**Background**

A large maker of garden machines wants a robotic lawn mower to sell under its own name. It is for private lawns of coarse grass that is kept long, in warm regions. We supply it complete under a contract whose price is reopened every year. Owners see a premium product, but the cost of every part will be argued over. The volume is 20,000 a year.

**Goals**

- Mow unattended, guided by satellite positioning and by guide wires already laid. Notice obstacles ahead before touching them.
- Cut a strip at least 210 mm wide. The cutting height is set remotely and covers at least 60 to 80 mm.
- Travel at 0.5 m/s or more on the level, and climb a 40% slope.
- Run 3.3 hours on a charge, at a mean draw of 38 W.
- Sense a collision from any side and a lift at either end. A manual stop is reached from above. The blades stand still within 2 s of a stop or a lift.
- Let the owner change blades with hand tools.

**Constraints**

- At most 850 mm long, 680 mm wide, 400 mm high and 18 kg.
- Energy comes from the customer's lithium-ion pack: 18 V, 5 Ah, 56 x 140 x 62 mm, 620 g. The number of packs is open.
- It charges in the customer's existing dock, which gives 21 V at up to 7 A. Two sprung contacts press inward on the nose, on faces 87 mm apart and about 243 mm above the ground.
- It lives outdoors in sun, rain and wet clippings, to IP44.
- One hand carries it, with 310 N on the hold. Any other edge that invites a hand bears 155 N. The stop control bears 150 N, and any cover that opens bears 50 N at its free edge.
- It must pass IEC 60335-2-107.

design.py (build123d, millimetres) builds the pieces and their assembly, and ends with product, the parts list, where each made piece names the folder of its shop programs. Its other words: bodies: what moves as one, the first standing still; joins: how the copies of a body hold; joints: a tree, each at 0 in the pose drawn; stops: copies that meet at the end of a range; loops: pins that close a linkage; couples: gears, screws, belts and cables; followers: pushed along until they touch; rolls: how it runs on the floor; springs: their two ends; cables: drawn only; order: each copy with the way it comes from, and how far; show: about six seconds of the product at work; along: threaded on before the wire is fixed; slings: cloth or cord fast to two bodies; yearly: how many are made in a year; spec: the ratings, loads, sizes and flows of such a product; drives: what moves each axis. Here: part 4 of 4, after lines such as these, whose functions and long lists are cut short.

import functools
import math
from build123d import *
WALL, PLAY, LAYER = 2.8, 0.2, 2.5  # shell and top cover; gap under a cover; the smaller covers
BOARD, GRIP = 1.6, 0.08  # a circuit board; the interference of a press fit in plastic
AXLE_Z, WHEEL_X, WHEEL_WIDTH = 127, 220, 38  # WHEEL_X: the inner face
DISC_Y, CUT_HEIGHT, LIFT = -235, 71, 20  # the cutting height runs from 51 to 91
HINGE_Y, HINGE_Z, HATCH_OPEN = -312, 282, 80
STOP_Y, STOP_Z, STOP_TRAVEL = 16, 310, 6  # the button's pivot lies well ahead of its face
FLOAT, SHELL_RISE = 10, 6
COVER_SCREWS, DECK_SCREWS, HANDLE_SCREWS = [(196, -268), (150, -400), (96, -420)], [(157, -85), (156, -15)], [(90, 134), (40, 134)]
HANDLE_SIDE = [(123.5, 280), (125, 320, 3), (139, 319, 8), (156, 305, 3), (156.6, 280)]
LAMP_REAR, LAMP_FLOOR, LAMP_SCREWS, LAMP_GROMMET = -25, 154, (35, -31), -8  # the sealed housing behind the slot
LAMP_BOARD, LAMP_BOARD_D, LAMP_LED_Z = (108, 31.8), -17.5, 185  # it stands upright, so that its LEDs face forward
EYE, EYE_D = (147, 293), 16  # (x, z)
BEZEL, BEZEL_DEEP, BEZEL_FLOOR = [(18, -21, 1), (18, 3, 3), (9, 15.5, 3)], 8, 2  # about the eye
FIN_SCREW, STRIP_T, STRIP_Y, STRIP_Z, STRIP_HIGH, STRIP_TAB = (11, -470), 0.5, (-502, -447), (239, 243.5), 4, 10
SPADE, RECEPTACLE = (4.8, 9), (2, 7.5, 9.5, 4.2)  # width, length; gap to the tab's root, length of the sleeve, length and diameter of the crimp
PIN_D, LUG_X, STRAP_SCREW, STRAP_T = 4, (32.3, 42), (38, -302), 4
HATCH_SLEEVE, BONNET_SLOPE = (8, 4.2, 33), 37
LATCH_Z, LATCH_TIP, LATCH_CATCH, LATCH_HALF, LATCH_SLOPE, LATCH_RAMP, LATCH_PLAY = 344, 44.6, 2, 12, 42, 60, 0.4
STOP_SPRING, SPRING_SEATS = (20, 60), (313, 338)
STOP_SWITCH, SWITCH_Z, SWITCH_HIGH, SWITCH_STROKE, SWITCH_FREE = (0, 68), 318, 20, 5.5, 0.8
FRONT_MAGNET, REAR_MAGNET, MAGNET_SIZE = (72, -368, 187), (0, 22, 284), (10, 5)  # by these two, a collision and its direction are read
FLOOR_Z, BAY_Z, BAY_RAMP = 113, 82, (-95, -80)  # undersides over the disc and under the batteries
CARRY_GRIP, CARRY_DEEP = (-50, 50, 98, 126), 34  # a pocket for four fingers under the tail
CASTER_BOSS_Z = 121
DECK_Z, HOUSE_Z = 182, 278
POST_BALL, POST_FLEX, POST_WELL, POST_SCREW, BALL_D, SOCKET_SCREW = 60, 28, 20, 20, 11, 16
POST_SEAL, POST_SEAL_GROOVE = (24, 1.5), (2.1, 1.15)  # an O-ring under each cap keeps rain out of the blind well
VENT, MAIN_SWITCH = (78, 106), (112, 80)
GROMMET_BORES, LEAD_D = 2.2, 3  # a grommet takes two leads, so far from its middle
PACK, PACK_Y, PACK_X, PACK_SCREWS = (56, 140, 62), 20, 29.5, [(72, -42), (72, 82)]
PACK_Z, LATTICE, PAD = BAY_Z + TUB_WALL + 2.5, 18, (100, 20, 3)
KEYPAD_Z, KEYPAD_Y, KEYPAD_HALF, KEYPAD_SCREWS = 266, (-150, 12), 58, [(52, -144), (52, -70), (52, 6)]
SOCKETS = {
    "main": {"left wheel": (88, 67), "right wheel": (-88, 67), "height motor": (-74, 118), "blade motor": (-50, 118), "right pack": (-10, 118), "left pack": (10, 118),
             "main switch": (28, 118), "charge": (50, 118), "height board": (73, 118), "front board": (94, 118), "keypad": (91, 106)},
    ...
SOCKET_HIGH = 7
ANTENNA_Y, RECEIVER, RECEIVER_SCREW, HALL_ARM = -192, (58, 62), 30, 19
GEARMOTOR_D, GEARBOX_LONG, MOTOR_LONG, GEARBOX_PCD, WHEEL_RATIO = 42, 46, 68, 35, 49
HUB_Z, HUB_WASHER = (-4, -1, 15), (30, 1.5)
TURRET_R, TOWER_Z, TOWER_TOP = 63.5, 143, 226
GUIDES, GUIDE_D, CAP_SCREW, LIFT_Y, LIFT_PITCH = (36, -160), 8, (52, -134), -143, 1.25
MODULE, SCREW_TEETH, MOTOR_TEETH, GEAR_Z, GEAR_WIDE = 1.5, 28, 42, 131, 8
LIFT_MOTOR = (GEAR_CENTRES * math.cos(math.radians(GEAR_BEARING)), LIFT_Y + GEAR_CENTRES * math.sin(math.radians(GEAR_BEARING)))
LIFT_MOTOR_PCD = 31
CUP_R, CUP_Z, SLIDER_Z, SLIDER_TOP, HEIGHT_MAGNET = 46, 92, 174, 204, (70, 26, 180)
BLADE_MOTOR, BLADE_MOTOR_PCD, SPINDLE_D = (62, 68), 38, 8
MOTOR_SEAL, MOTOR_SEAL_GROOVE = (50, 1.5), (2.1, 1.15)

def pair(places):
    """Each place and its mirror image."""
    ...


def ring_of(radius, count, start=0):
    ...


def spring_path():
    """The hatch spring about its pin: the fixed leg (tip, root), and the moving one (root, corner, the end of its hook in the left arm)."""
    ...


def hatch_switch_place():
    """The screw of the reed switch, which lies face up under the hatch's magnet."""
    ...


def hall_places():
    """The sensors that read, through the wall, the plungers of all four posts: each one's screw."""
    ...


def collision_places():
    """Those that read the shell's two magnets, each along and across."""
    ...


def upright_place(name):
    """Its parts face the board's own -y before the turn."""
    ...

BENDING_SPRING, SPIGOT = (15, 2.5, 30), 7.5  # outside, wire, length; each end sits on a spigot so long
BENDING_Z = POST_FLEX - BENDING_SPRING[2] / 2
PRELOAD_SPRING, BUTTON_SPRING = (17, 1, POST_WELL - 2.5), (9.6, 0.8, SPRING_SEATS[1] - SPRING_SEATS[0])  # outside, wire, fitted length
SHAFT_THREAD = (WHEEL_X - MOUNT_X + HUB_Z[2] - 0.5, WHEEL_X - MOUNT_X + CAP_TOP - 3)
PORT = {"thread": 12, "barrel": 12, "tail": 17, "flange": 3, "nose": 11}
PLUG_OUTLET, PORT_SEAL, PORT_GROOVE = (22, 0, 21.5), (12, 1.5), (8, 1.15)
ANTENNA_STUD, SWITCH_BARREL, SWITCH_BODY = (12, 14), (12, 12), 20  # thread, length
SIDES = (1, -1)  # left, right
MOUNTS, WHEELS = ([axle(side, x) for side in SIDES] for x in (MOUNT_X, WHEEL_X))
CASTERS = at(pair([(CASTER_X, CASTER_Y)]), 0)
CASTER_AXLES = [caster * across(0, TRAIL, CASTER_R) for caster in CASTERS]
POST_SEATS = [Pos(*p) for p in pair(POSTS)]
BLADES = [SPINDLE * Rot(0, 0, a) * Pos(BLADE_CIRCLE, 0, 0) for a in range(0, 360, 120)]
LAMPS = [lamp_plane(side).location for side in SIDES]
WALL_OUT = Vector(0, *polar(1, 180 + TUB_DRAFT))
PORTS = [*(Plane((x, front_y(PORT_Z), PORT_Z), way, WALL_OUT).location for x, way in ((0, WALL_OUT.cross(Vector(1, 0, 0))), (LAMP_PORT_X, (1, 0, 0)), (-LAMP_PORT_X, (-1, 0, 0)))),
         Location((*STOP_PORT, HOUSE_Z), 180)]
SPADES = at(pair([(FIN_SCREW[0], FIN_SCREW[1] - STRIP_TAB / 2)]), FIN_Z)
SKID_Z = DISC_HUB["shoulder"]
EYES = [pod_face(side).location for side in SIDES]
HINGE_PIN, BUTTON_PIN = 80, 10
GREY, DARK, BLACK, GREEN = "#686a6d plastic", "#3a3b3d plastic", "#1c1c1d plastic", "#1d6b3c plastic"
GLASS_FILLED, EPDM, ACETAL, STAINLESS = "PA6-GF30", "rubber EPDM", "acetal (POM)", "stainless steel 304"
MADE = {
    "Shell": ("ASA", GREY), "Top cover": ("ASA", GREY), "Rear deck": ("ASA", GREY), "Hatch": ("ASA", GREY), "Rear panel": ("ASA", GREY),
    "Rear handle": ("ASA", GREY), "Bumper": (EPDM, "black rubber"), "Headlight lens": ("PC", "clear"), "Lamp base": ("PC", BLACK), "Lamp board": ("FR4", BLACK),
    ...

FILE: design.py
STANDARD = {
    "TAPPING 4.8x19": ["Chassis screw"],
    "TAPPING 4.2x13": [f"{use} screw" for use in ("Mount", "Tower", "Tower cap", "Guard", "Battery", "Clip", "Post", "Socket", "Cover", "Deck", "Handle", "Lamp", "Pod", "Arm", "Strap", "Tray")],
    "TAPPING 3.5x13": ["Panel screw", "Stay screw"], "ORING 4x1": ["Screw seal"], "ORING {}x{}".format(*MOTOR_SEAL): ["Motor seal"], "ORING {}x{}".format(*PORT_SEAL): ["Socket seal"],
    "ORING {}x{}".format(*POST_SEAL): ["Post seal"],
    "TAPPING 2.9x9.5": [f"{use} screw" for use in ("Skid", "Keypad", "Receiver", "Sensor")], "TAPPING 2.9x8": ["Fin screw"],
    # The machine screws, the set screw, the blade screws and the hub caps' inserts have a locking patch, which is not drawn
    "ISO7380 M4x10": ["Gearbox screw", "Blade motor screw"], "ISO7380 M4x8": ["Disc screw"], "ISO7380 M6x10": ["Spindle screw"], "ISO7045 M3x8": ["Height motor screw"],
    "ISO4026 M4x6": ["Set screw"], "ISO7040 M8": ["Hub nut"], "ISO4035 M12x1": ["Antenna nut", "Switch nut", "Socket nut"],
    "ISO7089 M8": ["Stem washer"], "ISO7089 M6": ["Spindle washer"], "INSERT M8x12": ["Cap insert", "Lift nut"], "INSERT M4x8": ["Blade insert"],
    f"ISO2338 4x{HINGE_PIN}": ["Hinge pin"],
    "MAGNET 6x3": ["Height magnet", "Lift magnet"], "MAGNET {}x{}".format(*MAGNET_SIZE): ["Collision magnet", "Hatch magnet"],
}


def thread(male, d, pitch, start, end, place=(0, 0)):
    return {"male": male, "d": d, "pitch": pitch, "from": [*place, start], "to": [*place, end]}


def unit(name, material, finish, grams, *threads):
    return {"bought": name, "material": material, "finish": finish, "grams": grams, **({"threads": list(threads)} if threads else {})}


WHEEL_UNIT = f"brushless gear motor 42 mm 18 V 35 W with Hall sensors and two-stage planetary gearbox {WHEEL_RATIO}:1"
BLADE_UNIT = "brushless motor 62 mm 18 V 50 W 2300 rpm with Hall sensors and two sealed ball bearings"
HEIGHT_UNIT = "DC gear motor 37 mm 18 V 4 W 32 rpm 0.6 Nm"
STOP_UNIT = "sealed plunger switch M12 IP67 with potted lead, two opening contacts 24 V 2 A"
PORT_THREADS = thread(True, PORT["thread"], 1, 0, -PORT["barrel"]), thread(True, PORT["thread"], 1, PORT["flange"], PORT["nose"])
PLUG_THREAD = thread(False, PORT["thread"], 1, PORT["flange"] + 1, PORT["nose"])
BOUGHT = {
    "Wheel gearbox": unit(WHEEL_UNIT, "steel", "steel", 250, *(thread(False, 4, 0.7, 0, -9, p) for p in ring_of(GEARBOX_PCD / 2, 4, 45))),
    "Wheel motor": unit(WHEEL_UNIT, "steel", "zinc steel", 330), "Wheel rotor": unit(WHEEL_UNIT, "steel", "steel", 120),
    "Wheel shaft": unit(WHEEL_UNIT, "steel", "steel", 150, thread(True, 8, 1.25, *SHAFT_THREAD)),
    "Blade motor": unit(BLADE_UNIT, "steel", "zinc steel", 520, *(thread(False, 4, 0.7, 0, 9, p) for p in ring_of(BLADE_MOTOR_PCD / 2, 4, 45))),
    "Blade rotor": unit(BLADE_UNIT, "steel", "steel", 230),
    "Height motor": unit(HEIGHT_UNIT, "steel", "zinc steel", 170, *(thread(False, 3, 0.5, 0, 7, p) for p in ring_of(LIFT_MOTOR_PCD / 2, 3, 90))),
    "Height motor shaft": unit(HEIGHT_UNIT, "steel", "steel", 12),
    "Battery pack": unit("lithium-ion pack 18 V 5 Ah (5S2P) with protection board and thermistor", "ABS", "#2a5fa8 plastic", 620),
    "Stop switch": unit(STOP_UNIT, "PA6", BLACK, 14, thread(True, SWITCH_BARREL[0], 1, 0, SWITCH_BARREL[1])), "Stop switch plunger": unit(STOP_UNIT, "PA6", BLACK, 3),
    "Antenna": unit("active dual-band GNSS antenna 3.3 V with ground plane, stud mount with gasket IP67", "ASA", "white plastic", 95, thread(True, ANTENNA_STUD[0], 1, 0, -ANTENNA_STUD[1])),
    "Receiver": unit("RTK satellite receiver with correction and cellular radio, 5 V 1 W", "aluminium", "aluminium", 45),
    "Display": unit("graphic LCD module 2.8 inch 3.3 V", "glass", "#8c9a84 plastic", 32), "Hall sensor": unit("potted linear Hall sensor 3.3 V 60 mV/mT, flange mount", "PA6", BLACK, 3),
    "Collision sensor": unit("potted two-axis linear Hall sensor 3.3 V 60 mV/mT, flange mount", "PA6", BLACK, 3),
    "Hatch switch": unit("potted reed switch, one closing contact 24 V 0.5 A, flange mount", "PA6", BLACK, 3),
    "Ultrasonic transducer": unit("sealed ultrasonic sensor 40 kHz 16 mm with driver, 5 V, three wires, range 1.5 m", "aluminium", "black paint", 6),
    "Main switch": unit("sealed snap-in rocker switch 19 x 13 IP67 with panel gasket, 24 V 12 A", "PA6", BLACK, 5),
    **{f"{use} bearing {ring} ring": unit(f"sealed ball bearing {size}-2RS", "bearing steel 100Cr6", "steel", grams)
       for use, size, masses in (("Wheel", "6801", (2, 4.5)), ("Caster", "608", (3, 9)), ("Skid", "6800", (1.5, 4))) for ring, grams in zip(("inner", "outer"), masses)},
    "Sealing cord": unit("EPDM foam cord 5 mm", "foam", "black rubber", 18), "Lip seal": unit("radial lip seal 12 x 20 x 5", "rubber NBR", "black rubber", 2),
    "Grommet": unit("sealing grommet for two 3 mm cables in a 12 mm hole", EPDM, "black rubber", 1), "Vent": unit("snap-in acoustic membrane vent 12 mm IP67", "PA6", BLACK, 1),
    "Cable tie": unit("cable tie 2.5 x 100", "PA6", BLACK, 0.2), "Foam pad": unit("self-adhesive EPDM foam pad {} x {} x {}".format(*PAD), "foam", "black rubber", 1),
    "Receptacle": unit("tinned crimp receptacle, locking clip for a 4.8 x 0.5 tab, 1.5 mm2 15 A", "phosphor bronze", "steel", 0.7), "Hub washer": unit("mudguard washer 8.4 x {} x {}".format(*HUB_WASHER), STAINLESS, "stainless steel", 7.7),
    "Retainer": unit("push-on retainer clip for an 8 mm shaft", "stainless spring steel 301", "stainless steel", 0.5),
    "Button pin": unit(f"half-length grooved pin ISO 8741 {PIN_D} x {BUTTON_PIN}", STAINLESS, "stainless steel", 1),
    "Charge socket": unit("sealed panel socket connector M12 T-coded 12 A IP67", "brass", "chrome", 12, *PORT_THREADS),
    "Charge plug": unit("sealed angled plug connector M12 T-coded 12 A IP67", "TPU", BLACK, 9, PLUG_THREAD),
    "Signal socket": unit("sealed panel socket connector M12 A-coded 8 poles 2 A IP67", "brass", "chrome", 12, *PORT_THREADS),
    "Signal plug": unit("sealed angled plug connector M12 A-coded 8 poles 2 A IP67", "TPU", BLACK, 9, PLUG_THREAD),
    "Spring sleeve": unit("nylon spacer {} x {} x {}".format(*HATCH_SLEEVE), "PA6", "white plastic", 1.4),
    "Gear retainer": unit("push-on retainer clip for a 6 mm shaft", "stainless spring steel 301", "stainless steel", 0.3),
    "Bending spring": unit("close-wound coil spring {} x {} x {}".format(*BENDING_SPRING), "stainless spring steel 301", "stainless steel", 18),
}
PIECES = {
    **{name: {"folder": name.lower().replace(" ", "_"), "material": material, "finish": finish} for name, (material, finish) in MADE.items()},
    **{name: {"bought": size} for size, names in STANDARD.items() for name in names}, **BOUGHT,
}


def of(name, *numbers):
    """Copies of a piece by number; a range is written (first, last)."""
    return [f"{name}-{k}" for n in numbers or [1] for k in (range(n[0], n[1] + 1) if isinstance(n, tuple) else [n])]


def each(number, *names):
    return [f"{name}-{number}" for name in names]


def spot(place, *local):
    return list((place * Pos(*local)).position)


X, Y, Z = [1, 0, 0], [0, 1, 0], [0, 0, 1]
HANDS = {1: "left", 2: "right"}
CORNERS = {1: "front left", 2: "front right", 3: "rear left", 4: "rear right"}
POST_SWING = round(math.degrees(math.asin(FLOAT / (POST_BALL - POST_FLEX))))
LIFT_TURNS = LIFT / LIFT_PITCH * 360 * SCREW_TEETH / MOTOR_TEETH

BODIES = {
    "chassis": of("Lower chassis"),
    "cutting unit": [*each(1, "Motor cup", "Lift nut", "Height magnet", "Motor seal", "Disc guard", "Blade motor"), *of("Flanged bush", (5, 8)), *of("Guard screw", (1, 3)), *of("Blade motor screw", (1, 4))],
    "disc": [*each(1, "Blade rotor", "Disc hub", "Set screw", "Cutting disc", "Skid bearing inner ring", "Spindle washer", "Spindle screw"), *of("Disc screw", (1, 3)), *of("Blade insert", (1, 3)), *of("Blade screw", (1, 3))],
    "skid plate": [*each(1, "Skid plate", "Skid hub", "Skid bearing outer ring"), *of("Skid screw", (1, 3))],
    "lift screw": each(1, "Lift screw", "Screw gear", "Gear retainer"), "height motor": [*each(1, "Height motor shaft", "Motor gear"), *of("Gear retainer", 2)],
    "shell": [*each(1, "Shell", "Bumper", "Top cover", "Rear deck", "Rear handle", "Rear panel", "Left pod", "Right pod", "Left fin", "Right fin", "Left charging strip", "Right charging strip"),
              *each(1, "Hinge pin", "Spring sleeve", "Hatch spring", "Stop tray", "Stop switch", "Switch nut", "Hatch switch"), *of("Sensor screw", 7),
              *(c for name in ("Headlight lens", "Lamp base", "Lamp board", "Grommet", "Cable tie", "Ultrasonic transducer", "Sensor bezel", "Receptacle") for c in of(name, 1, 2)),
              *(c for name in ("Collision magnet", "Stay screw", "Pin strap", "Strap screw", "Button spring") for c in of(name, 1, 2)),
              *(c for name in ("Post socket", "Deck screw", "Handle screw", "Fin screw", "Panel screw", "Lamp screw", "Pod screw", "Tray screw") for c in of(name, (1, 4))), *of("Cover screw", (1, 6)), *of("Socket screw", (1, 8))],
    "hatch": [*each(1, "Hatch", "Hatch magnet", "Left hinge arm", "Right hinge arm"), *of("Arm screw", (1, 4))],
    "stop button": [*of("Stop button"), *of("Button pin", 1, 2)], "stop plunger": of("Stop switch plunger"),
    **{f"blade {k}": of("Blade", k) for k in (1, 2, 3)},
}
# The brass inserts are knurled and set with heat
JOINS = [
    *([c, "Lower chassis-1", "snap"] for c in ("Vent-1", "Main switch-1")), *([c, "Lower chassis-1", "press"] for c in of("Flanged bush", (1, 4))),
    ["Screw gear-1", "Lift screw-1", "press"], ["Motor gear-1", "Height motor shaft-1", "press"], ["Lift nut-1", "Motor cup-1", "press"], ["Height magnet-1", "Motor cup-1", "glue"],
    ["Gear retainer-1", "Lift screw-1", "clamp"], ["Gear retainer-2", "Height motor shaft-1", "clamp"], *([c, "Motor cup-1", "press"] for c in of("Flanged bush", (5, 8))),
    ["Key mat-1", "Upper chassis-1", "glue"], *([c, "Battery lid-1", "glue"] for c in of("Foam pad", 1, 2)),
    *([c, "Cutting disc-1", "press"] for c in of("Blade insert", (1, 3))), ["Display-1", "Keypad board-1", "solder"], ["Display window-1", "Upper chassis-1", "glue"],
    ["Bumper-1", "Shell-1", "snap"], ["Collision magnet-1", "Stop tray-1", "glue"], ["Collision magnet-2", "Shell-1", "glue"], ["Hatch magnet-1", "Hatch-1", "glue"],
    *([c, "Stop button-1", "press"] for c in of("Button pin", 1, 2)),
]
JOINTS = [
    {"name": "height motor", "type": "hinge", "on": "chassis", "moves": "height motor", "at": [*LIFT_MOTOR, GEAR_Z], "axis": Z, "range": [-LIFT_TURNS, LIFT_TURNS]},
    {"name": "lift screw", "type": "hinge", "on": "chassis", "moves": "lift screw", "at": [0, LIFT_Y, TOWER_Z], "axis": Z},
    {"name": "cutting height", "type": "slide", "on": "chassis", "moves": "cutting unit", "at": [0, GUIDES[1], SLIDER_Z], "axis": Z, "range": [-LIFT, LIFT]},
    {"name": "cutting disc", "type": "hinge", "on": "cutting unit", "moves": "disc", "at": [0, DISC_Y, CUP_Z], "axis": Z},
    {"name": "skid plate", "type": "hinge", "on": "disc", "moves": "skid plate", "at": [0, DISC_Y, SKID_Z], "axis": Z},
    *({"name": f"blade {k}", "type": "hinge", "on": "disc", "moves": f"blade {k}", "at": spot(place, 0, 0, CUT_HEIGHT), "axis": Z} for k, place in enumerate(BLADES, 1)),
]
COUPLES = [
    {"follows": "lift screw", "drive": "height motor", "ratio": -MOTOR_TEETH / SCREW_TEETH, "between": ["Screw gear-1", "Motor gear-1"]},
    {"follows": "cutting height", "drive": "lift screw", "ratio": -LIFT_PITCH / 360, "between": ["Lift nut-1", "Lift screw-1"]},
]
DRIVES = [
    {"joint": "cutting disc", "by": ["Blade motor-1", "Blade rotor-1"], "rated": 0.15, "peak": 0.3, "speed": 2300 * 6},
    {"joint": "height motor", "by": ["Height motor-1", "Height motor shaft-1"], "rated": 0.3, "peak": 0.6, "speed": 32 * 6},
]
STOPS = [
    {"joint": "cutting height", "at": -LIFT, "between": ["Flanged bush-5", "Guide tower-1"]}, {"joint": "cutting height", "at": LIFT, "between": ["Flanged bush-6", "Tower cap-1"]},
    {"joint": "stop button", "at": 0, "between": ["Stop button-1", "Stop tray-1"]}, {"joint": "stop button", "at": STOP_TRAVEL, "between": ["Stop button-1", "Stop tray-1"]},
    {"joint": "hatch", "at": HATCH_OPEN, "between": ["Left hinge arm-1", "Top cover-1"]},
]
SPRINGS = [{"copy": f"Button spring-{k}", "from": ["shell", [*p, SPRING_SEATS[0]]], "to": ["stop button", [*p, SPRING_SEATS[1]]]} for k, p in enumerate(pair([STOP_SPRING]), 1)]
HINGE = Vector(0, HINGE_Y, HINGE_Z)
SPRINGS.append({"copy": "Hatch spring-1", "from": ["shell", list(HINGE + spring_path()[0][0])], "to": ["hatch", list(HINGE + spring_path()[1][-1])]})
# Bellows and boots are moulded rubber that folds
LOOPS, SLINGS = [], [["Bellows-1", "chassis", "cutting unit"]]

for k, hand in HANDS.items():
    both_bearings, pod = (2 * k - 1, 2 * k), f"{hand.capitalize()} pod-1"
    BODIES |= {
        f"{hand} wheel": each(k, "Wheel shaft", "Wheel bearing inner ring", "Wheel hub", "Hub washer", "Hub nut", "Wheel core", "Tyre", "Wheel back", "Wheel face", "Hub cap", "Cap insert"),
        f"{hand} rotor": of("Wheel rotor", k),
        f"{hand} caster": [*each(k, "Caster rod", "Stem washer"), *of("Caster collar", k, k + 2), *of("Retainer", k, k + 2), *of("Caster bearing inner ring", both_bearings)],
        f"{hand} caster wheel": [*of("Caster half", both_bearings), *of("Caster bearing outer ring", both_bearings), *of("Caster cap", k)],
    }
    JOINS += [
        [*each(k, "Wheel bearing outer ring", "Motor mount"), "press"], [*each(k, "Wheel bearing inner ring", "Wheel shaft"), "press"], [*each(k, "Lip seal", "Motor mount"), "press"],
        [*each(k, "Tyre", "Wheel core"), "overmould"], [*each(k, "Wheel back", "Wheel core"), "weld"], [*each(k, "Cap insert", "Hub cap"), "press"],
        [*of("Caster half", both_bearings), "weld"], [f"Caster cap-{k}", f"Caster half-{2 * k}", "snap"],
        *([*each(n, "Caster bearing outer ring", "Caster half"), "press"] for n in both_bearings),
        *([f"{name}-{n}", f"Caster rod-{k}", join] for name, join in (("Caster collar", "press"), ("Retainer", "clamp")) for n in (k, k + 2)),
        [f"Ultrasonic transducer-{k}", pod, "glue"], [f"Sensor bezel-{k}", pod, "glue"], [f"Receptacle-{k}", f"{hand.capitalize()} charging strip-1", "clamp"],
        [*each(k, "Headlight lens", "Lamp base"), "weld"], [*each(k, "Grommet", "Lamp base"), "snap"],
    ]
    JOINTS += [
        {"name": f"{hand} wheel", "type": "hinge", "on": "chassis", "moves": f"{hand} wheel", "at": spot(MOUNTS[k - 1], 0, 0, 0), "axis": X},
        {"name": f"{hand} rotor", "type": "hinge", "on": "chassis", "moves": f"{hand} rotor", "at": spot(MOUNTS[k - 1], 0, 0, -GEARBOX_LONG), "axis": X},
        {"name": f"{hand} caster", "type": "hinge", "on": "chassis", "moves": f"{hand} caster", "at": spot(CASTERS[k - 1], 0, 0, CASTER_BOSS_Z), "axis": Z},
        {"name": f"{hand} caster wheel", "type": "hinge", "on": f"{hand} caster", "moves": f"{hand} caster wheel", "at": spot(CASTER_AXLES[k - 1], 0, 0, 0), "axis": X},
    ]
    COUPLES.append({"follows": f"{hand} rotor", "drive": f"{hand} wheel", "ratio": WHEEL_RATIO, "between": each(k, "Wheel rotor", "Wheel shaft"), "unit": True})
    DRIVES.append({"joint": f"{hand} wheel", "by": each(k, "Wheel motor", "Wheel rotor"), "rated": 4.5, "peak": 9, "speed": 49 * 6})

# A bending spring is locked on its plunger as on its head, and bends any way along its length
for k, corner in CORNERS.items():
    seat, plunger, post = POST_SEATS[k - 1], f"{corner} plunger", f"{corner} post"
    spring, flex, swing = f"{corner} spring", spot(seat, 0, 0, POST_FLEX), [-POST_SWING, POST_SWING]
    BODIES |= {plunger: each(k, "Post plunger", "Lift magnet"), spring: of("Bending spring", k), post: of("Post head", k)}
    JOINS += [[*each(k, "Bending spring", "Post head"), "press"], [*each(k, "Lift magnet", "Post plunger"), "press"]]
    JOINTS += [
        {"name": f"{corner} lift", "type": "slide", "on": "chassis", "moves": plunger, "at": spot(seat, 0, 0, 0), "axis": Z, "range": [0, SHELL_RISE]},
        {"name": f"{corner} sway", "type": "hinge", "on": plunger, "moves": spring, "at": flex, "axis": Y, "range": swing, "flexes": f"Bending spring-{k}"},
        {"name": f"{corner} bump", "type": "hinge", "on": spring, "moves": post, "at": flex, "axis": X, "range": swing, "flexes": f"Bending spring-{k}"},
    ]
    STOPS += [{"joint": f"{corner} lift", "at": 0, "between": [f"Post plunger-{k}", "Upper chassis-1"]}, {"joint": f"{corner} lift", "at": SHELL_RISE, "between": each(k, "Post plunger", "Post cap")}]
    SPRINGS.append({"copy": f"Preload spring-{k}", "from": [plunger, spot(seat, 0, 0, -PRELOAD_SPRING[2])], "to": ["chassis", spot(seat, 0, 0, 0)]})
    SPRINGS.append({"copy": f"Bending spring-{k}", "from": [plunger, spot(seat, 0, 0, BENDING_Z)], "to": [post, spot(seat, 0, 0, BENDING_Z + BENDING_SPRING[2])]})
    SLINGS.append([f"Post boot-{k}", "chassis", post])
    LOOPS += [{"between": [post, "shell"], "at": spot(seat, 0, 0, POST_BALL), "axis": X, "type": "ball"}] if k > 1 else []

JOINTS += [
    {"name": "shell", "type": "ball", "on": "front left post", "moves": "shell", "at": spot(POST_SEATS[0], 0, 0, POST_BALL), "axis": Z,
     "range": {"tilt": [-POST_SWING, POST_SWING], "lean": [-POST_SWING, POST_SWING], "turn": [-1, 1]}},
    {"name": "stop button", "type": "hinge", "on": "shell", "moves": "stop button", "at": [0, STOP_Y, STOP_Z], "axis": [-1, 0, 0], "range": [0, STOP_TRAVEL]},
    {"name": "hatch", "type": "hinge", "on": "shell", "moves": "hatch", "at": [0, HINGE_Y, HINGE_Z], "axis": X, "range": [0, HATCH_OPEN], "after": {"stop button": STOP_TRAVEL}, "holds_by": ["Hatch-1", "Stop button-1"]},
    {"name": "stop plunger", "type": "slide", "on": "shell", "moves": "stop plunger", "at": [*STOP_SWITCH, SWITCH_Z], "axis": Z, "range": [-SWITCH_STROKE, 0]},
]


def put(copies, way=None, travel=40, **more):
    return {"put": [copies] if isinstance(copies, str) else copies, **({"from": way, "travel": travel} if way else {}), **more}


def group(name, *steps):
    return {"group": name, "steps": list(steps)}


ABOVE, BELOW, AHEAD = Z, [0, 0, -1], [0, -1, 0]


def rings(use, k):
    return each(k, f"{use} bearing inner ring", f"{use} bearing outer ring")


def caster_steps(k):
    wheel, caster, cap_side = f"caster wheel {k}", f"caster {k}", [-1, 0, 0]
    return [
        group(wheel, put(f"Caster half-{2 * k - 1}"), put(f"Caster half-{2 * k}", cap_side), put(rings("Caster", 2 * k - 1), X), put(rings("Caster", 2 * k), cap_side)),
        group(caster, put(f"Caster rod-{k}"), put(f"Caster collar-{k}", ABOVE, 70), put(f"Caster collar-{k + 2}", cap_side, 50), put(f"@{wheel}", cap_side, 70), put(f"Retainer-{k + 2}", cap_side), put(f"Caster cap-{k}", cap_side)),
        put(f"Flanged bush-{2 * k - 1}", BELOW), put(f"Flanged bush-{2 * k}", ABOVE), put(f"@{caster}", BELOW, 100), put(f"Stem washer-{k}", ABOVE), put(f"Retainer-{k}", ABOVE),
    ]


def drive_steps(k):
    drive, out, inward, four = f"wheel drive {k}", [SIDES[k - 1], 0, 0], [-SIDES[k - 1], 0, 0], (4 * k - 3, 4 * k)
    return [
        group(drive, put(f"Motor mount-{k}"), put(rings("Wheel", k), inward), put(of("Screw seal", four), inward), put(each(k, "Wheel gearbox", "Wheel motor", "Wheel rotor", "Wheel shaft"), inward, 80), put(of("Gearbox screw", four), out),
              put(f"Lip seal-{k}", out, 60), put(f"Motor gasket-{k}", inward, 130)),
        put(f"@{drive}", out, 140), put(of("Mount screw", four), out),
    ]


def wheel_steps(k):
    wheel, cap, out, inward = f"wheel {k}", f"cap {k}", [SIDES[k - 1], 0, 0], [-SIDES[k - 1], 0, 0]
    return [
        group(wheel, put(f"Wheel core-{k}"), put(f"Tyre-{k}", in_place="poured"), put(f"Wheel back-{k}", inward)),
        group(cap, put(f"Hub cap-{k}"), put(f"Cap insert-{k}", inward)),
        put(f"Wheel hub-{k}", out, 60), put(f"@{wheel}", out, 70), put(f"Hub washer-{k}", out), put(f"Hub nut-{k}", out), put(f"Wheel face-{k}", out), put(f"@{cap}", out),
    ]


def pod_steps(k):
    return group(f"pod {k}", put(f"{HANDS[k].capitalize()} pod-1"), put(f"Sensor bezel-{k}", AHEAD), put(f"Ultrasonic transducer-{k}", AHEAD))


def lamp_steps(k):
    return group(f"lamp {k}", put(f"Lamp base-{k}"), put(f"Grommet-{k}", BELOW), put(f"Cable tie-{k}", ABOVE), put(f"Lamp board-{k}", ABOVE), put(f"Headlight lens-{k}", ABOVE))


def fin_steps(k):
    hand, out = HANDS[k].capitalize(), [SIDES[k - 1], 0, 0]
    return [group(f"contact {k}", put(f"{hand} fin-1"), put(f"{hand} charging strip-1", out)), put(f"@contact {k}", out, 80)]


ORDER = [
    put("Lower chassis-1"), put(["Vent-1", "Main switch-1"], BELOW),
    put(of("Socket seal", (1, 3)), list(WALL_OUT)), put(["Charge socket-1", *of("Signal socket", 1, 2)], list(WALL_OUT)), put(of("Socket nut", (1, 3)), path=[list(WALL_OUT * -16), [0, 0, 60]]),
    *(step for steps in (caster_steps, drive_steps) for k in HANDS for step in steps(k)),
    group("cup", put("Motor cup-1"), put(["Lift nut-1", *of("Flanged bush", 5, 7)], BELOW), put(["Height magnet-1", *of("Flanged bush", 6, 8)], ABOVE), put("Motor seal-1", ABOVE, 100),
          put(each(1, "Blade motor", "Blade rotor"), ABOVE, 140), put(of("Blade motor screw", (1, 4)), BELOW)),
    group("height unit", put("Guide tower-1"), put("Lift screw-1", ABOVE, 100), put("Screw gear-1", BELOW), put(each(1, "Height motor", "Height motor shaft"), ABOVE, 110), put(of("Height motor screw", (1, 3)), BELOW),
          put("Motor gear-1", BELOW), put(of("Gear retainer", 1, 2), BELOW), put(of("Guide rod", 1, 2), ABOVE, 100), put("@cup", ABOVE, 170), put("Tower cap-1", ABOVE), put(of("Tower cap screw", 1, 2), ABOVE), put("Bellows-1", BELOW, 90)),
    put("@height unit", ABOVE, 120), put(of("Tower screw", (1, 4)), ABOVE),
    put(each(1, "Main board", "Height board", "Front board"), ABOVE, 110), put(of("Board clip", (1, 6)), ABOVE, 60), put(of("Clip screw", (1, 6)), ABOVE),
    put("Battery tray-1", ABOVE, 110), put(of("Battery pack", 1, 2), ABOVE, 110),
    group("battery lid", put("Battery lid-1"), put(of("Foam pad", 1, 2), BELOW)), put("@battery lid", ABOVE, 60), put(of("Battery screw", (1, 4)), ABOVE),
    group("keypad", put("Keypad board-1"), put("Display-1", ABOVE)),
    *(group(f"plunger {k}", put(f"Post plunger-{k}"), put(f"Lift magnet-{k}", ABOVE, 50)) for k in CORNERS),
    group("upper half", put("Upper chassis-1"), put("Display window-1", ABOVE), put("Key mat-1", BELOW, 130), put("@keypad", BELOW, 130), put(of("Keypad screw", (1, 6)), BELOW),
          put("Antenna-1", ABOVE), put("Antenna nut-1", BELOW), put("Socket seal-4", ABOVE), put("Signal socket-3", ABOVE), put("Socket nut-4", BELOW),
          put(["Receiver-1", *of("Hall sensor", (1, 4)), *of("Collision sensor", 1, 2)], BELOW, 120), put([*of("Receiver screw", 1, 2), *of("Sensor screw", (1, 6))], BELOW),
          *(put(f"@plunger {k}", ABOVE) for k in CORNERS), put(of("Preload spring", (1, 4)), ABOVE, 50), put(of("Post seal", (1, 4)), ABOVE), put(of("Post cap", (1, 4)), ABOVE), put(of("Post screw", (1, 8)), ABOVE),
          put(of("Bending spring", (1, 4)), ABOVE), put(of("Post head", (1, 4)), ABOVE), put(of("Post boot", (1, 4)), ABOVE, 70)),
    put("Sealing cord-1", ABOVE, 90), put("@upper half", ABOVE, 100), put(of("Chassis screw", (1, 14)), ABOVE),
    put("Disc hub-1", BELOW), put("Set screw-1", X), put("Disc guard-1", BELOW, 50), put(of("Guard screw", (1, 3)), BELOW),
    group("disc", put("Cutting disc-1"), put(of("Blade insert", (1, 3)), BELOW), put(of("Blade", (1, 3)), BELOW), put(of("Blade screw", (1, 3)), BELOW)),
    put("@disc", BELOW), put(of("Disc screw", (1, 3)), BELOW),
    group("skid", put("Skid hub-1"), put(rings("Skid", 1), ABOVE), put("Skid plate-1", ABOVE), put(of("Skid screw", (1, 3)), ABOVE)),
    put("@skid", BELOW), put("Spindle washer-1", BELOW), put("Spindle screw-1", BELOW),
    *wheel_steps(1), *wheel_steps(2),
    group("hinge", put("Hinge pin-1"), put("Spring sleeve-1", X, 70), put("Hatch spring-1", X, 70), put("Left hinge arm-1", X), put("Right hinge arm-1", [-1, 0, 0])),
    group("hatch", put("Hatch-1"), put("Hatch magnet-1", BELOW)),
    group("bonnet", put("Top cover-1"), put("@hinge", BELOW, 160), put(of("Pin strap", 1, 2), BELOW), put(of("Strap screw", 1, 2), BELOW), put("@hatch", ABOVE, 60), put(of("Arm screw", (1, 4)), BELOW)),
    group("stop unit", put("Stop tray-1"), put(["Collision magnet-1", "Hatch switch-1"], ABOVE), put("Sensor screw-7", ABOVE), put(each(1, "Stop switch", "Stop switch plunger"), BELOW, 60), put("Switch nut-1", ABOVE),
          put(of("Button spring", 1, 2), ABOVE), put("Stop button-1", ABOVE, 60), put("Button pin-1", X), put("Button pin-2", [-1, 0, 0])),
    *(steps(k) for steps in (pod_steps, lamp_steps) for k in HANDS),
    group("shell", put("Shell-1"), put("Bumper-1", AHEAD, 220), *fin_steps(1), *fin_steps(2), put(of("Fin screw", (1, 4)), BELOW), put(of("Receptacle", 1, 2), path=[[0, -SPADE[1], 0], [0, 0, -60]]),
          put("Collision magnet-2", BELOW), put("@lamp 1", BELOW, 140), put("@lamp 2", BELOW, 140), put(of("Lamp screw", (1, 4)), BELOW),
          put("@pod 1", BELOW, 260), put("@pod 2", BELOW, 260), put(of("Pod screw", (1, 4)), BELOW), put(of("Post socket", (1, 4)), BELOW), put(of("Socket screw", (1, 8)), BELOW),
          put("Rear deck-1", ABOVE, 70), put(of("Deck screw", (1, 4)), BELOW), put("Rear handle-1", ABOVE, 70), put(of("Handle screw", (1, 4)), BELOW),
          put("@bonnet", ABOVE, 180), put(of("Cover screw", (1, 6)), BELOW), put("@stop unit", path=[[0, LATCH_CATCH + 0.5, 0], [0, 0, -300]]), put(of("Tray screw", (1, 4)), BELOW),
          put("Rear panel-1", Y, 90), put(of("Panel screw", (1, 4)), BELOW), put(of("Stay screw", 1, 2), AHEAD)),
    put("Signal plug-3", ABOVE),  # it is plugged through the open hatch once the shell is on
    put("@shell", ABOVE, 260), put(["Charge plug-1", *of("Signal plug", 1, 2)], path=[list(WALL_OUT * 10), [0, 0, -120]]),
]


def socket(board, name, frame=None):
    x, y, *back = SOCKETS[board][name]
    return spot(frame or upright_place(board), x, y, -SOCKET_HIGH if back else BOARD + SOCKET_HIGH)


def cable(d, leaves, enters, *way, finish="black rubber"):
    """A cable along its points; a body's name goes before those that it carries, and the chassis carries the first."""
    body, through = "chassis", []
    for item in way:
        if isinstance(item, str):
            body = item
        else:
            through.append((body, Vector(*item)))
    ways = [(b - here).normalized() + (here - a).normalized() for (_, a), (_, here), (_, b) in zip(through, through[1:], through[2:])]
    return {"d": d, "finish": finish, "through": [[name, list(p), list(Vector(w).normalized())] for (name, p), w in zip(through, [Vector(*leaves), *ways, Vector(*enters)])]}


def to_main(name, d, leaves, *way, aside=0, **more):
    x, y, z = socket("main", name)
    return cable(d, leaves, Y, *way, "chassis", (x + aside, y - 24, z + 1), (x + aside, y, z), **more)


def to_keypad(name, d, leaves, *way):
    x, y, z = socket("keypad", name, Pos(0, 0, KEYPAD_Z - BOARD))
    return cable(d, leaves, ABOVE, *way, (x, y, z - 8), (x, y, z))


def way_of(place, *local):
    return list(Vector(spot(place, *local)) - place.position)


def outlet(port, aside=0):
    return spot(PORTS[port] * Pos(0, aside, 0), *PLUG_OUTLET)


def tail(port, aside=0):
    return spot(PORTS[port], aside, 0, -PORT["tail"])


def out_of_lamp(k, side):
    """From a lamp board's socket on that side, down through the grommet."""
    lamp, (x, y) = LAMPS[k], SOCKETS["lamp"]["left" if side > 0 else "right"]
    bore, grommet, z = side * GROMMET_BORES, -LAMP_GROMMET, LAMP_FLOOR + LAYER + y
    points = [(x - side * 6, -LAMP_BOARD_D - 3, z), (side * 11, grommet + 3, z), (bore, grommet, LAMP_FLOOR + 10), (bore, grommet, LAMP_FLOOR - 3)]
    return way_of(lamp, -side, 0, 0), ["shell", *(spot(lamp, *p) for p in points)]


# Rails: 18 V, 8 A from the two packs, each through a 7.5 A fuse, then the main switch and a shunt, at which a monitor reads volts and amps.
# The motor rail, 18 V, lies behind the stop relay; it is precharged through 100 ohm, and read back so that a welded contact shows.
# 12 V, 0.1 A for the motor controllers, ahead of the relay; 5 V, 1.5 A from a step-down converter; 3.3 V, 0.3 A from a regulator.
# Charge: 21 V, 7 A at most from the dock, by the strips and the charge plug, a fuse and a pair of transistors that the controller switches.
# Stop circuit: the relay's coil current passes the stop switch and the hatch switch, by way of the keypad board and the plug under the hatch.
# If it is broken, the relay drops, and all three motors are braked by shorting without the controller's help.
# Wheel and blade motors: a Hall controller and six transistors each (5.5 A limit), by an eight-core lead with the Hall signals.
# Height motor: an H bridge on the main board (0.24 A limit), by two wires. Height board, front board and keypad board: 5 V and signals from the main board.
# Lamps and transducers: from the front board, fused, by way of the lamp boards. Lift and collision sensors and receiver: on the keypad board. Antenna: coaxial to the receiver.
# One lead joins the halves of the chassis; its loop lets the upper half be lifted by 300 and laid aside.
# The plugs on the boards' sockets and the ties along the bundles are not drawn
CABLES = [
    to_main("blade motor", 6, ABOVE, "cutting unit", (-20, DISC_Y, CUP_Z + 3 + BLADE_MOTOR[1]), (-26, -232, 205), "chassis", (-62, -200, 216), (-84, -140, 184), (-78, -60, 176), (-56, 30, 196), finish="grey rubber"),
    *(to_main("height motor", 1.8, ABOVE, (LIFT_MOTOR[0] + 9 * s, LIFT_MOTOR[1], TOWER_Z + 58), (30 + 4 * s, -98, 222), (1.6 * s - 20, -70, 218), (1.25 * s - 68, 20, 208), aside=1.25 * s, finish=finish)
      for s, finish in zip(SIDES, ("red rubber", "black rubber"))),
    to_main("height board", 4, X, socket("height", "main"), (106, -228, 148), (111, -150, 152), (100, -70, 172), (80, 20, 198)),
    to_main("front board", 4.5, Y, socket("front", "main"), (14, -348, 158), (104, -322, 152), (120, -240, 150), (119, -150, 158), (108, -70, 178), (98, 20, 200)),
    to_main("main switch", 5, ABOVE, (*MAIN_SWITCH, BAY_Z + 17), (112, 76, 135), (104, 56, 170), (66, 48, 184), (34, 64, 200), finish="red rubber"),
    to_main("keypad", 5, BELOW, socket("keypad", "main", Pos(0, 0, KEYPAD_Z - BOARD)), (4, -4, 230), (36, 34, 222), (68, 10, 218), (68, -46, 214), (42, -62, 196), (22, -34, 178), (52, 8, 172), (86, 52, 190), finish="grey rubber"),
    to_keypad("receiver", 4, BELOW, (*RECEIVER, KEYPAD_Z - 13), (58, 48, 234), (54, -34, 230)),
    cable(2.8, BELOW, Y, (0, ANTENNA_Y, HOUSE_Z - ANTENNA_STUD[1]), (12, -184, 249), (66, -146, 250), (70, -30, 252), (60, 18, 258), (RECEIVER[0], RECEIVER[1] - 25, KEYPAD_Z - 7)),
    to_keypad("front collision", 2.5, Y, spot(collision_places()[0], 12, -5, -3), (74, -325, 168), (76, -250, 190), (68, -170, 226), (58, -104, 236)),
    to_keypad("rear collision", 2.5, BELOW, spot(collision_places()[1], 12, 0, -5.5), (-14, 16, 240), (-42, -12, 236)),
    to_keypad("stop", 4, BELOW, tail(3), (-70, -32, 244), (-61, -42, 235)),
    cable(3, BELOW, X, "shell", (*STOP_SWITCH, SWITCH_Z - SWITCH_BODY), (-9, 72, 285), (-45, 82, 284), (-92, 66, 284), (-120, 24, 283), "chassis", (-124, -14, 292), outlet(3, -1.6), finish="yellow rubber"),
    cable(2.5, [-1, 0, 0], X, "shell", spot(hatch_switch_place(), HALL_ARM + 5, 0, -4), (-116, 14, 307), "chassis", (-124, -22, 304), outlet(3, 1.6), finish="yellow rubber"),
]
for k, (side, hand) in enumerate(zip(SIDES, HANDS.values())):
    wire, colour, (leaves, lamp_lead), (enters, pod_lead) = 1.6 * side, "red rubber" if side > 0 else "black rubber", out_of_lamp(k, -side), out_of_lamp(k, side)
    CABLES += [
        to_main(f"{hand} pack", 6, ABOVE, (38 * side, PACK_Y, PACK_Z + PACK[2]), (30 * side, 34, 186), finish="red rubber"),
        to_main(f"{hand} wheel", 6, ABOVE, (96 * side, 0, AXLE_Z + GEARMOTOR_D / 2), (95 * side, 20, 172), (91 * side, 56, 160), finish="grey rubber"),
        to_keypad(f"front {hand} lift", 2.5, Y, spot(hall_places()[k], 12, 5 * side, -3), (138 * side, -250, 162), (98 * side, -205, 184), (62 * side, -146, 232)),
        to_keypad(f"rear {hand} lift", 2.5, BELOW, spot(hall_places()[k + 2], 9, 0, -5.5), (138 * side, 68, 188), (116 * side, 58, 194), (96 * side, 26, 222), (62 * side, -2, 236)),
        cable(LEAD_D, AHEAD, BELOW, "shell", spot(SPADES[k], 0, -sum(RECEPTACLE[:3]), STRIP_T / 2), (10 * side, -506, 222), (6 * side, -494, 196), "chassis", (wire, -460, 180), outlet(0, -wire), finish=colour),
        to_main("charge", LEAD_D, Y, tail(0, wire), (14, -400, 135 + wire), (62, -400, 127 + wire), (90, -372, 136 + wire), (128 + wire, -300, 141), (129 + wire, -150, 143), (124 + wire, -70, 160),
                (112 + wire, -10, 184), (62 + wire, 50, 204), aside=2.5 * wire, finish=colour),
        cable(LEAD_D, leaves, [-side, 0, 0], *lamp_lead, (134 * side, -468, 134), "chassis", (119 * side, -468, 128), outlet(k + 1)),
        cable(LEAD_D, Y, AHEAD, tail(k + 1), (75 * side, -392, 143), (68 * side, -364, 152), (38 * side, -358, 158), socket("front", f"{hand} lamp")),
        cable(LEAD_D, enters, AHEAD, *pod_lead, (136 * side, -446, 141), (126 * side, -432, 156), (124 * side, -420, 190), (128 * side, -320, 222), (135 * side, -240, 234), (146 * side, -182, 248),
              (EYE[0] * side, -169, 279), spot(EYES[k], 0, 0, BEZEL_FLOOR - 12)),
    ]

product = {
    "name": "Robotic lawn mower", "yearly": 20000, "pieces": PIECES, "bodies": BODIES, "joins": JOINS, "joints": JOINTS, "stops": STOPS, "loops": LOOPS,
    "couples": COUPLES, "drives": DRIVES, "springs": SPRINGS, "slings": SLINGS, "cables": CABLES, "order": ORDER,
    "followers": [{"joint": "stop plunger", "between": ["Stop switch plunger-1", "Stop button-1"], "toward": 1}],
    "rolls": {"along": AHEAD, "wheels": [["left wheel", "Tyre-1"], ["right wheel", "Tyre-2"], ["left caster wheel", "Caster half-1"], ["right caster wheel", "Caster half-3"]]},
    "show": [{"light": True, "move": {"height motor": -LIFT_TURNS}, "seconds": 1}, {"move": {"roll": 400, "cutting disc": -2880}, "seconds": 2.5, "steady": True},
             {"move": {"stop button": STOP_TRAVEL}, "seconds": 0.4}, {"move": {"hatch": HATCH_OPEN}, "seconds": 1.2}, {"move": {"stop button": 0}, "seconds": 0.3}],
    "spec": {"size": [749, 602, 356], "grams": 15700, "volts": 18, "watts": 38, "run_hours": 3.3, "ip": 44,
             "loads": [{"on": "Lower chassis-1", "newtons": 310, "way": Y, "at": [0, CARRY_GRIP[3], BAY_Z + CARRY_DEEP / 2]},  # twice the weight, on the carrying grip
                       {"on": "Rear handle-1", "newtons": 155, "way": Z, "at": [0, HANDLE_SCREWS[0][1], HANDLE_SIDE[2][1]]}, {"joint": "hatch", "newtons": 50}, {"joint": "stop button", "newtons": 150}]},
}
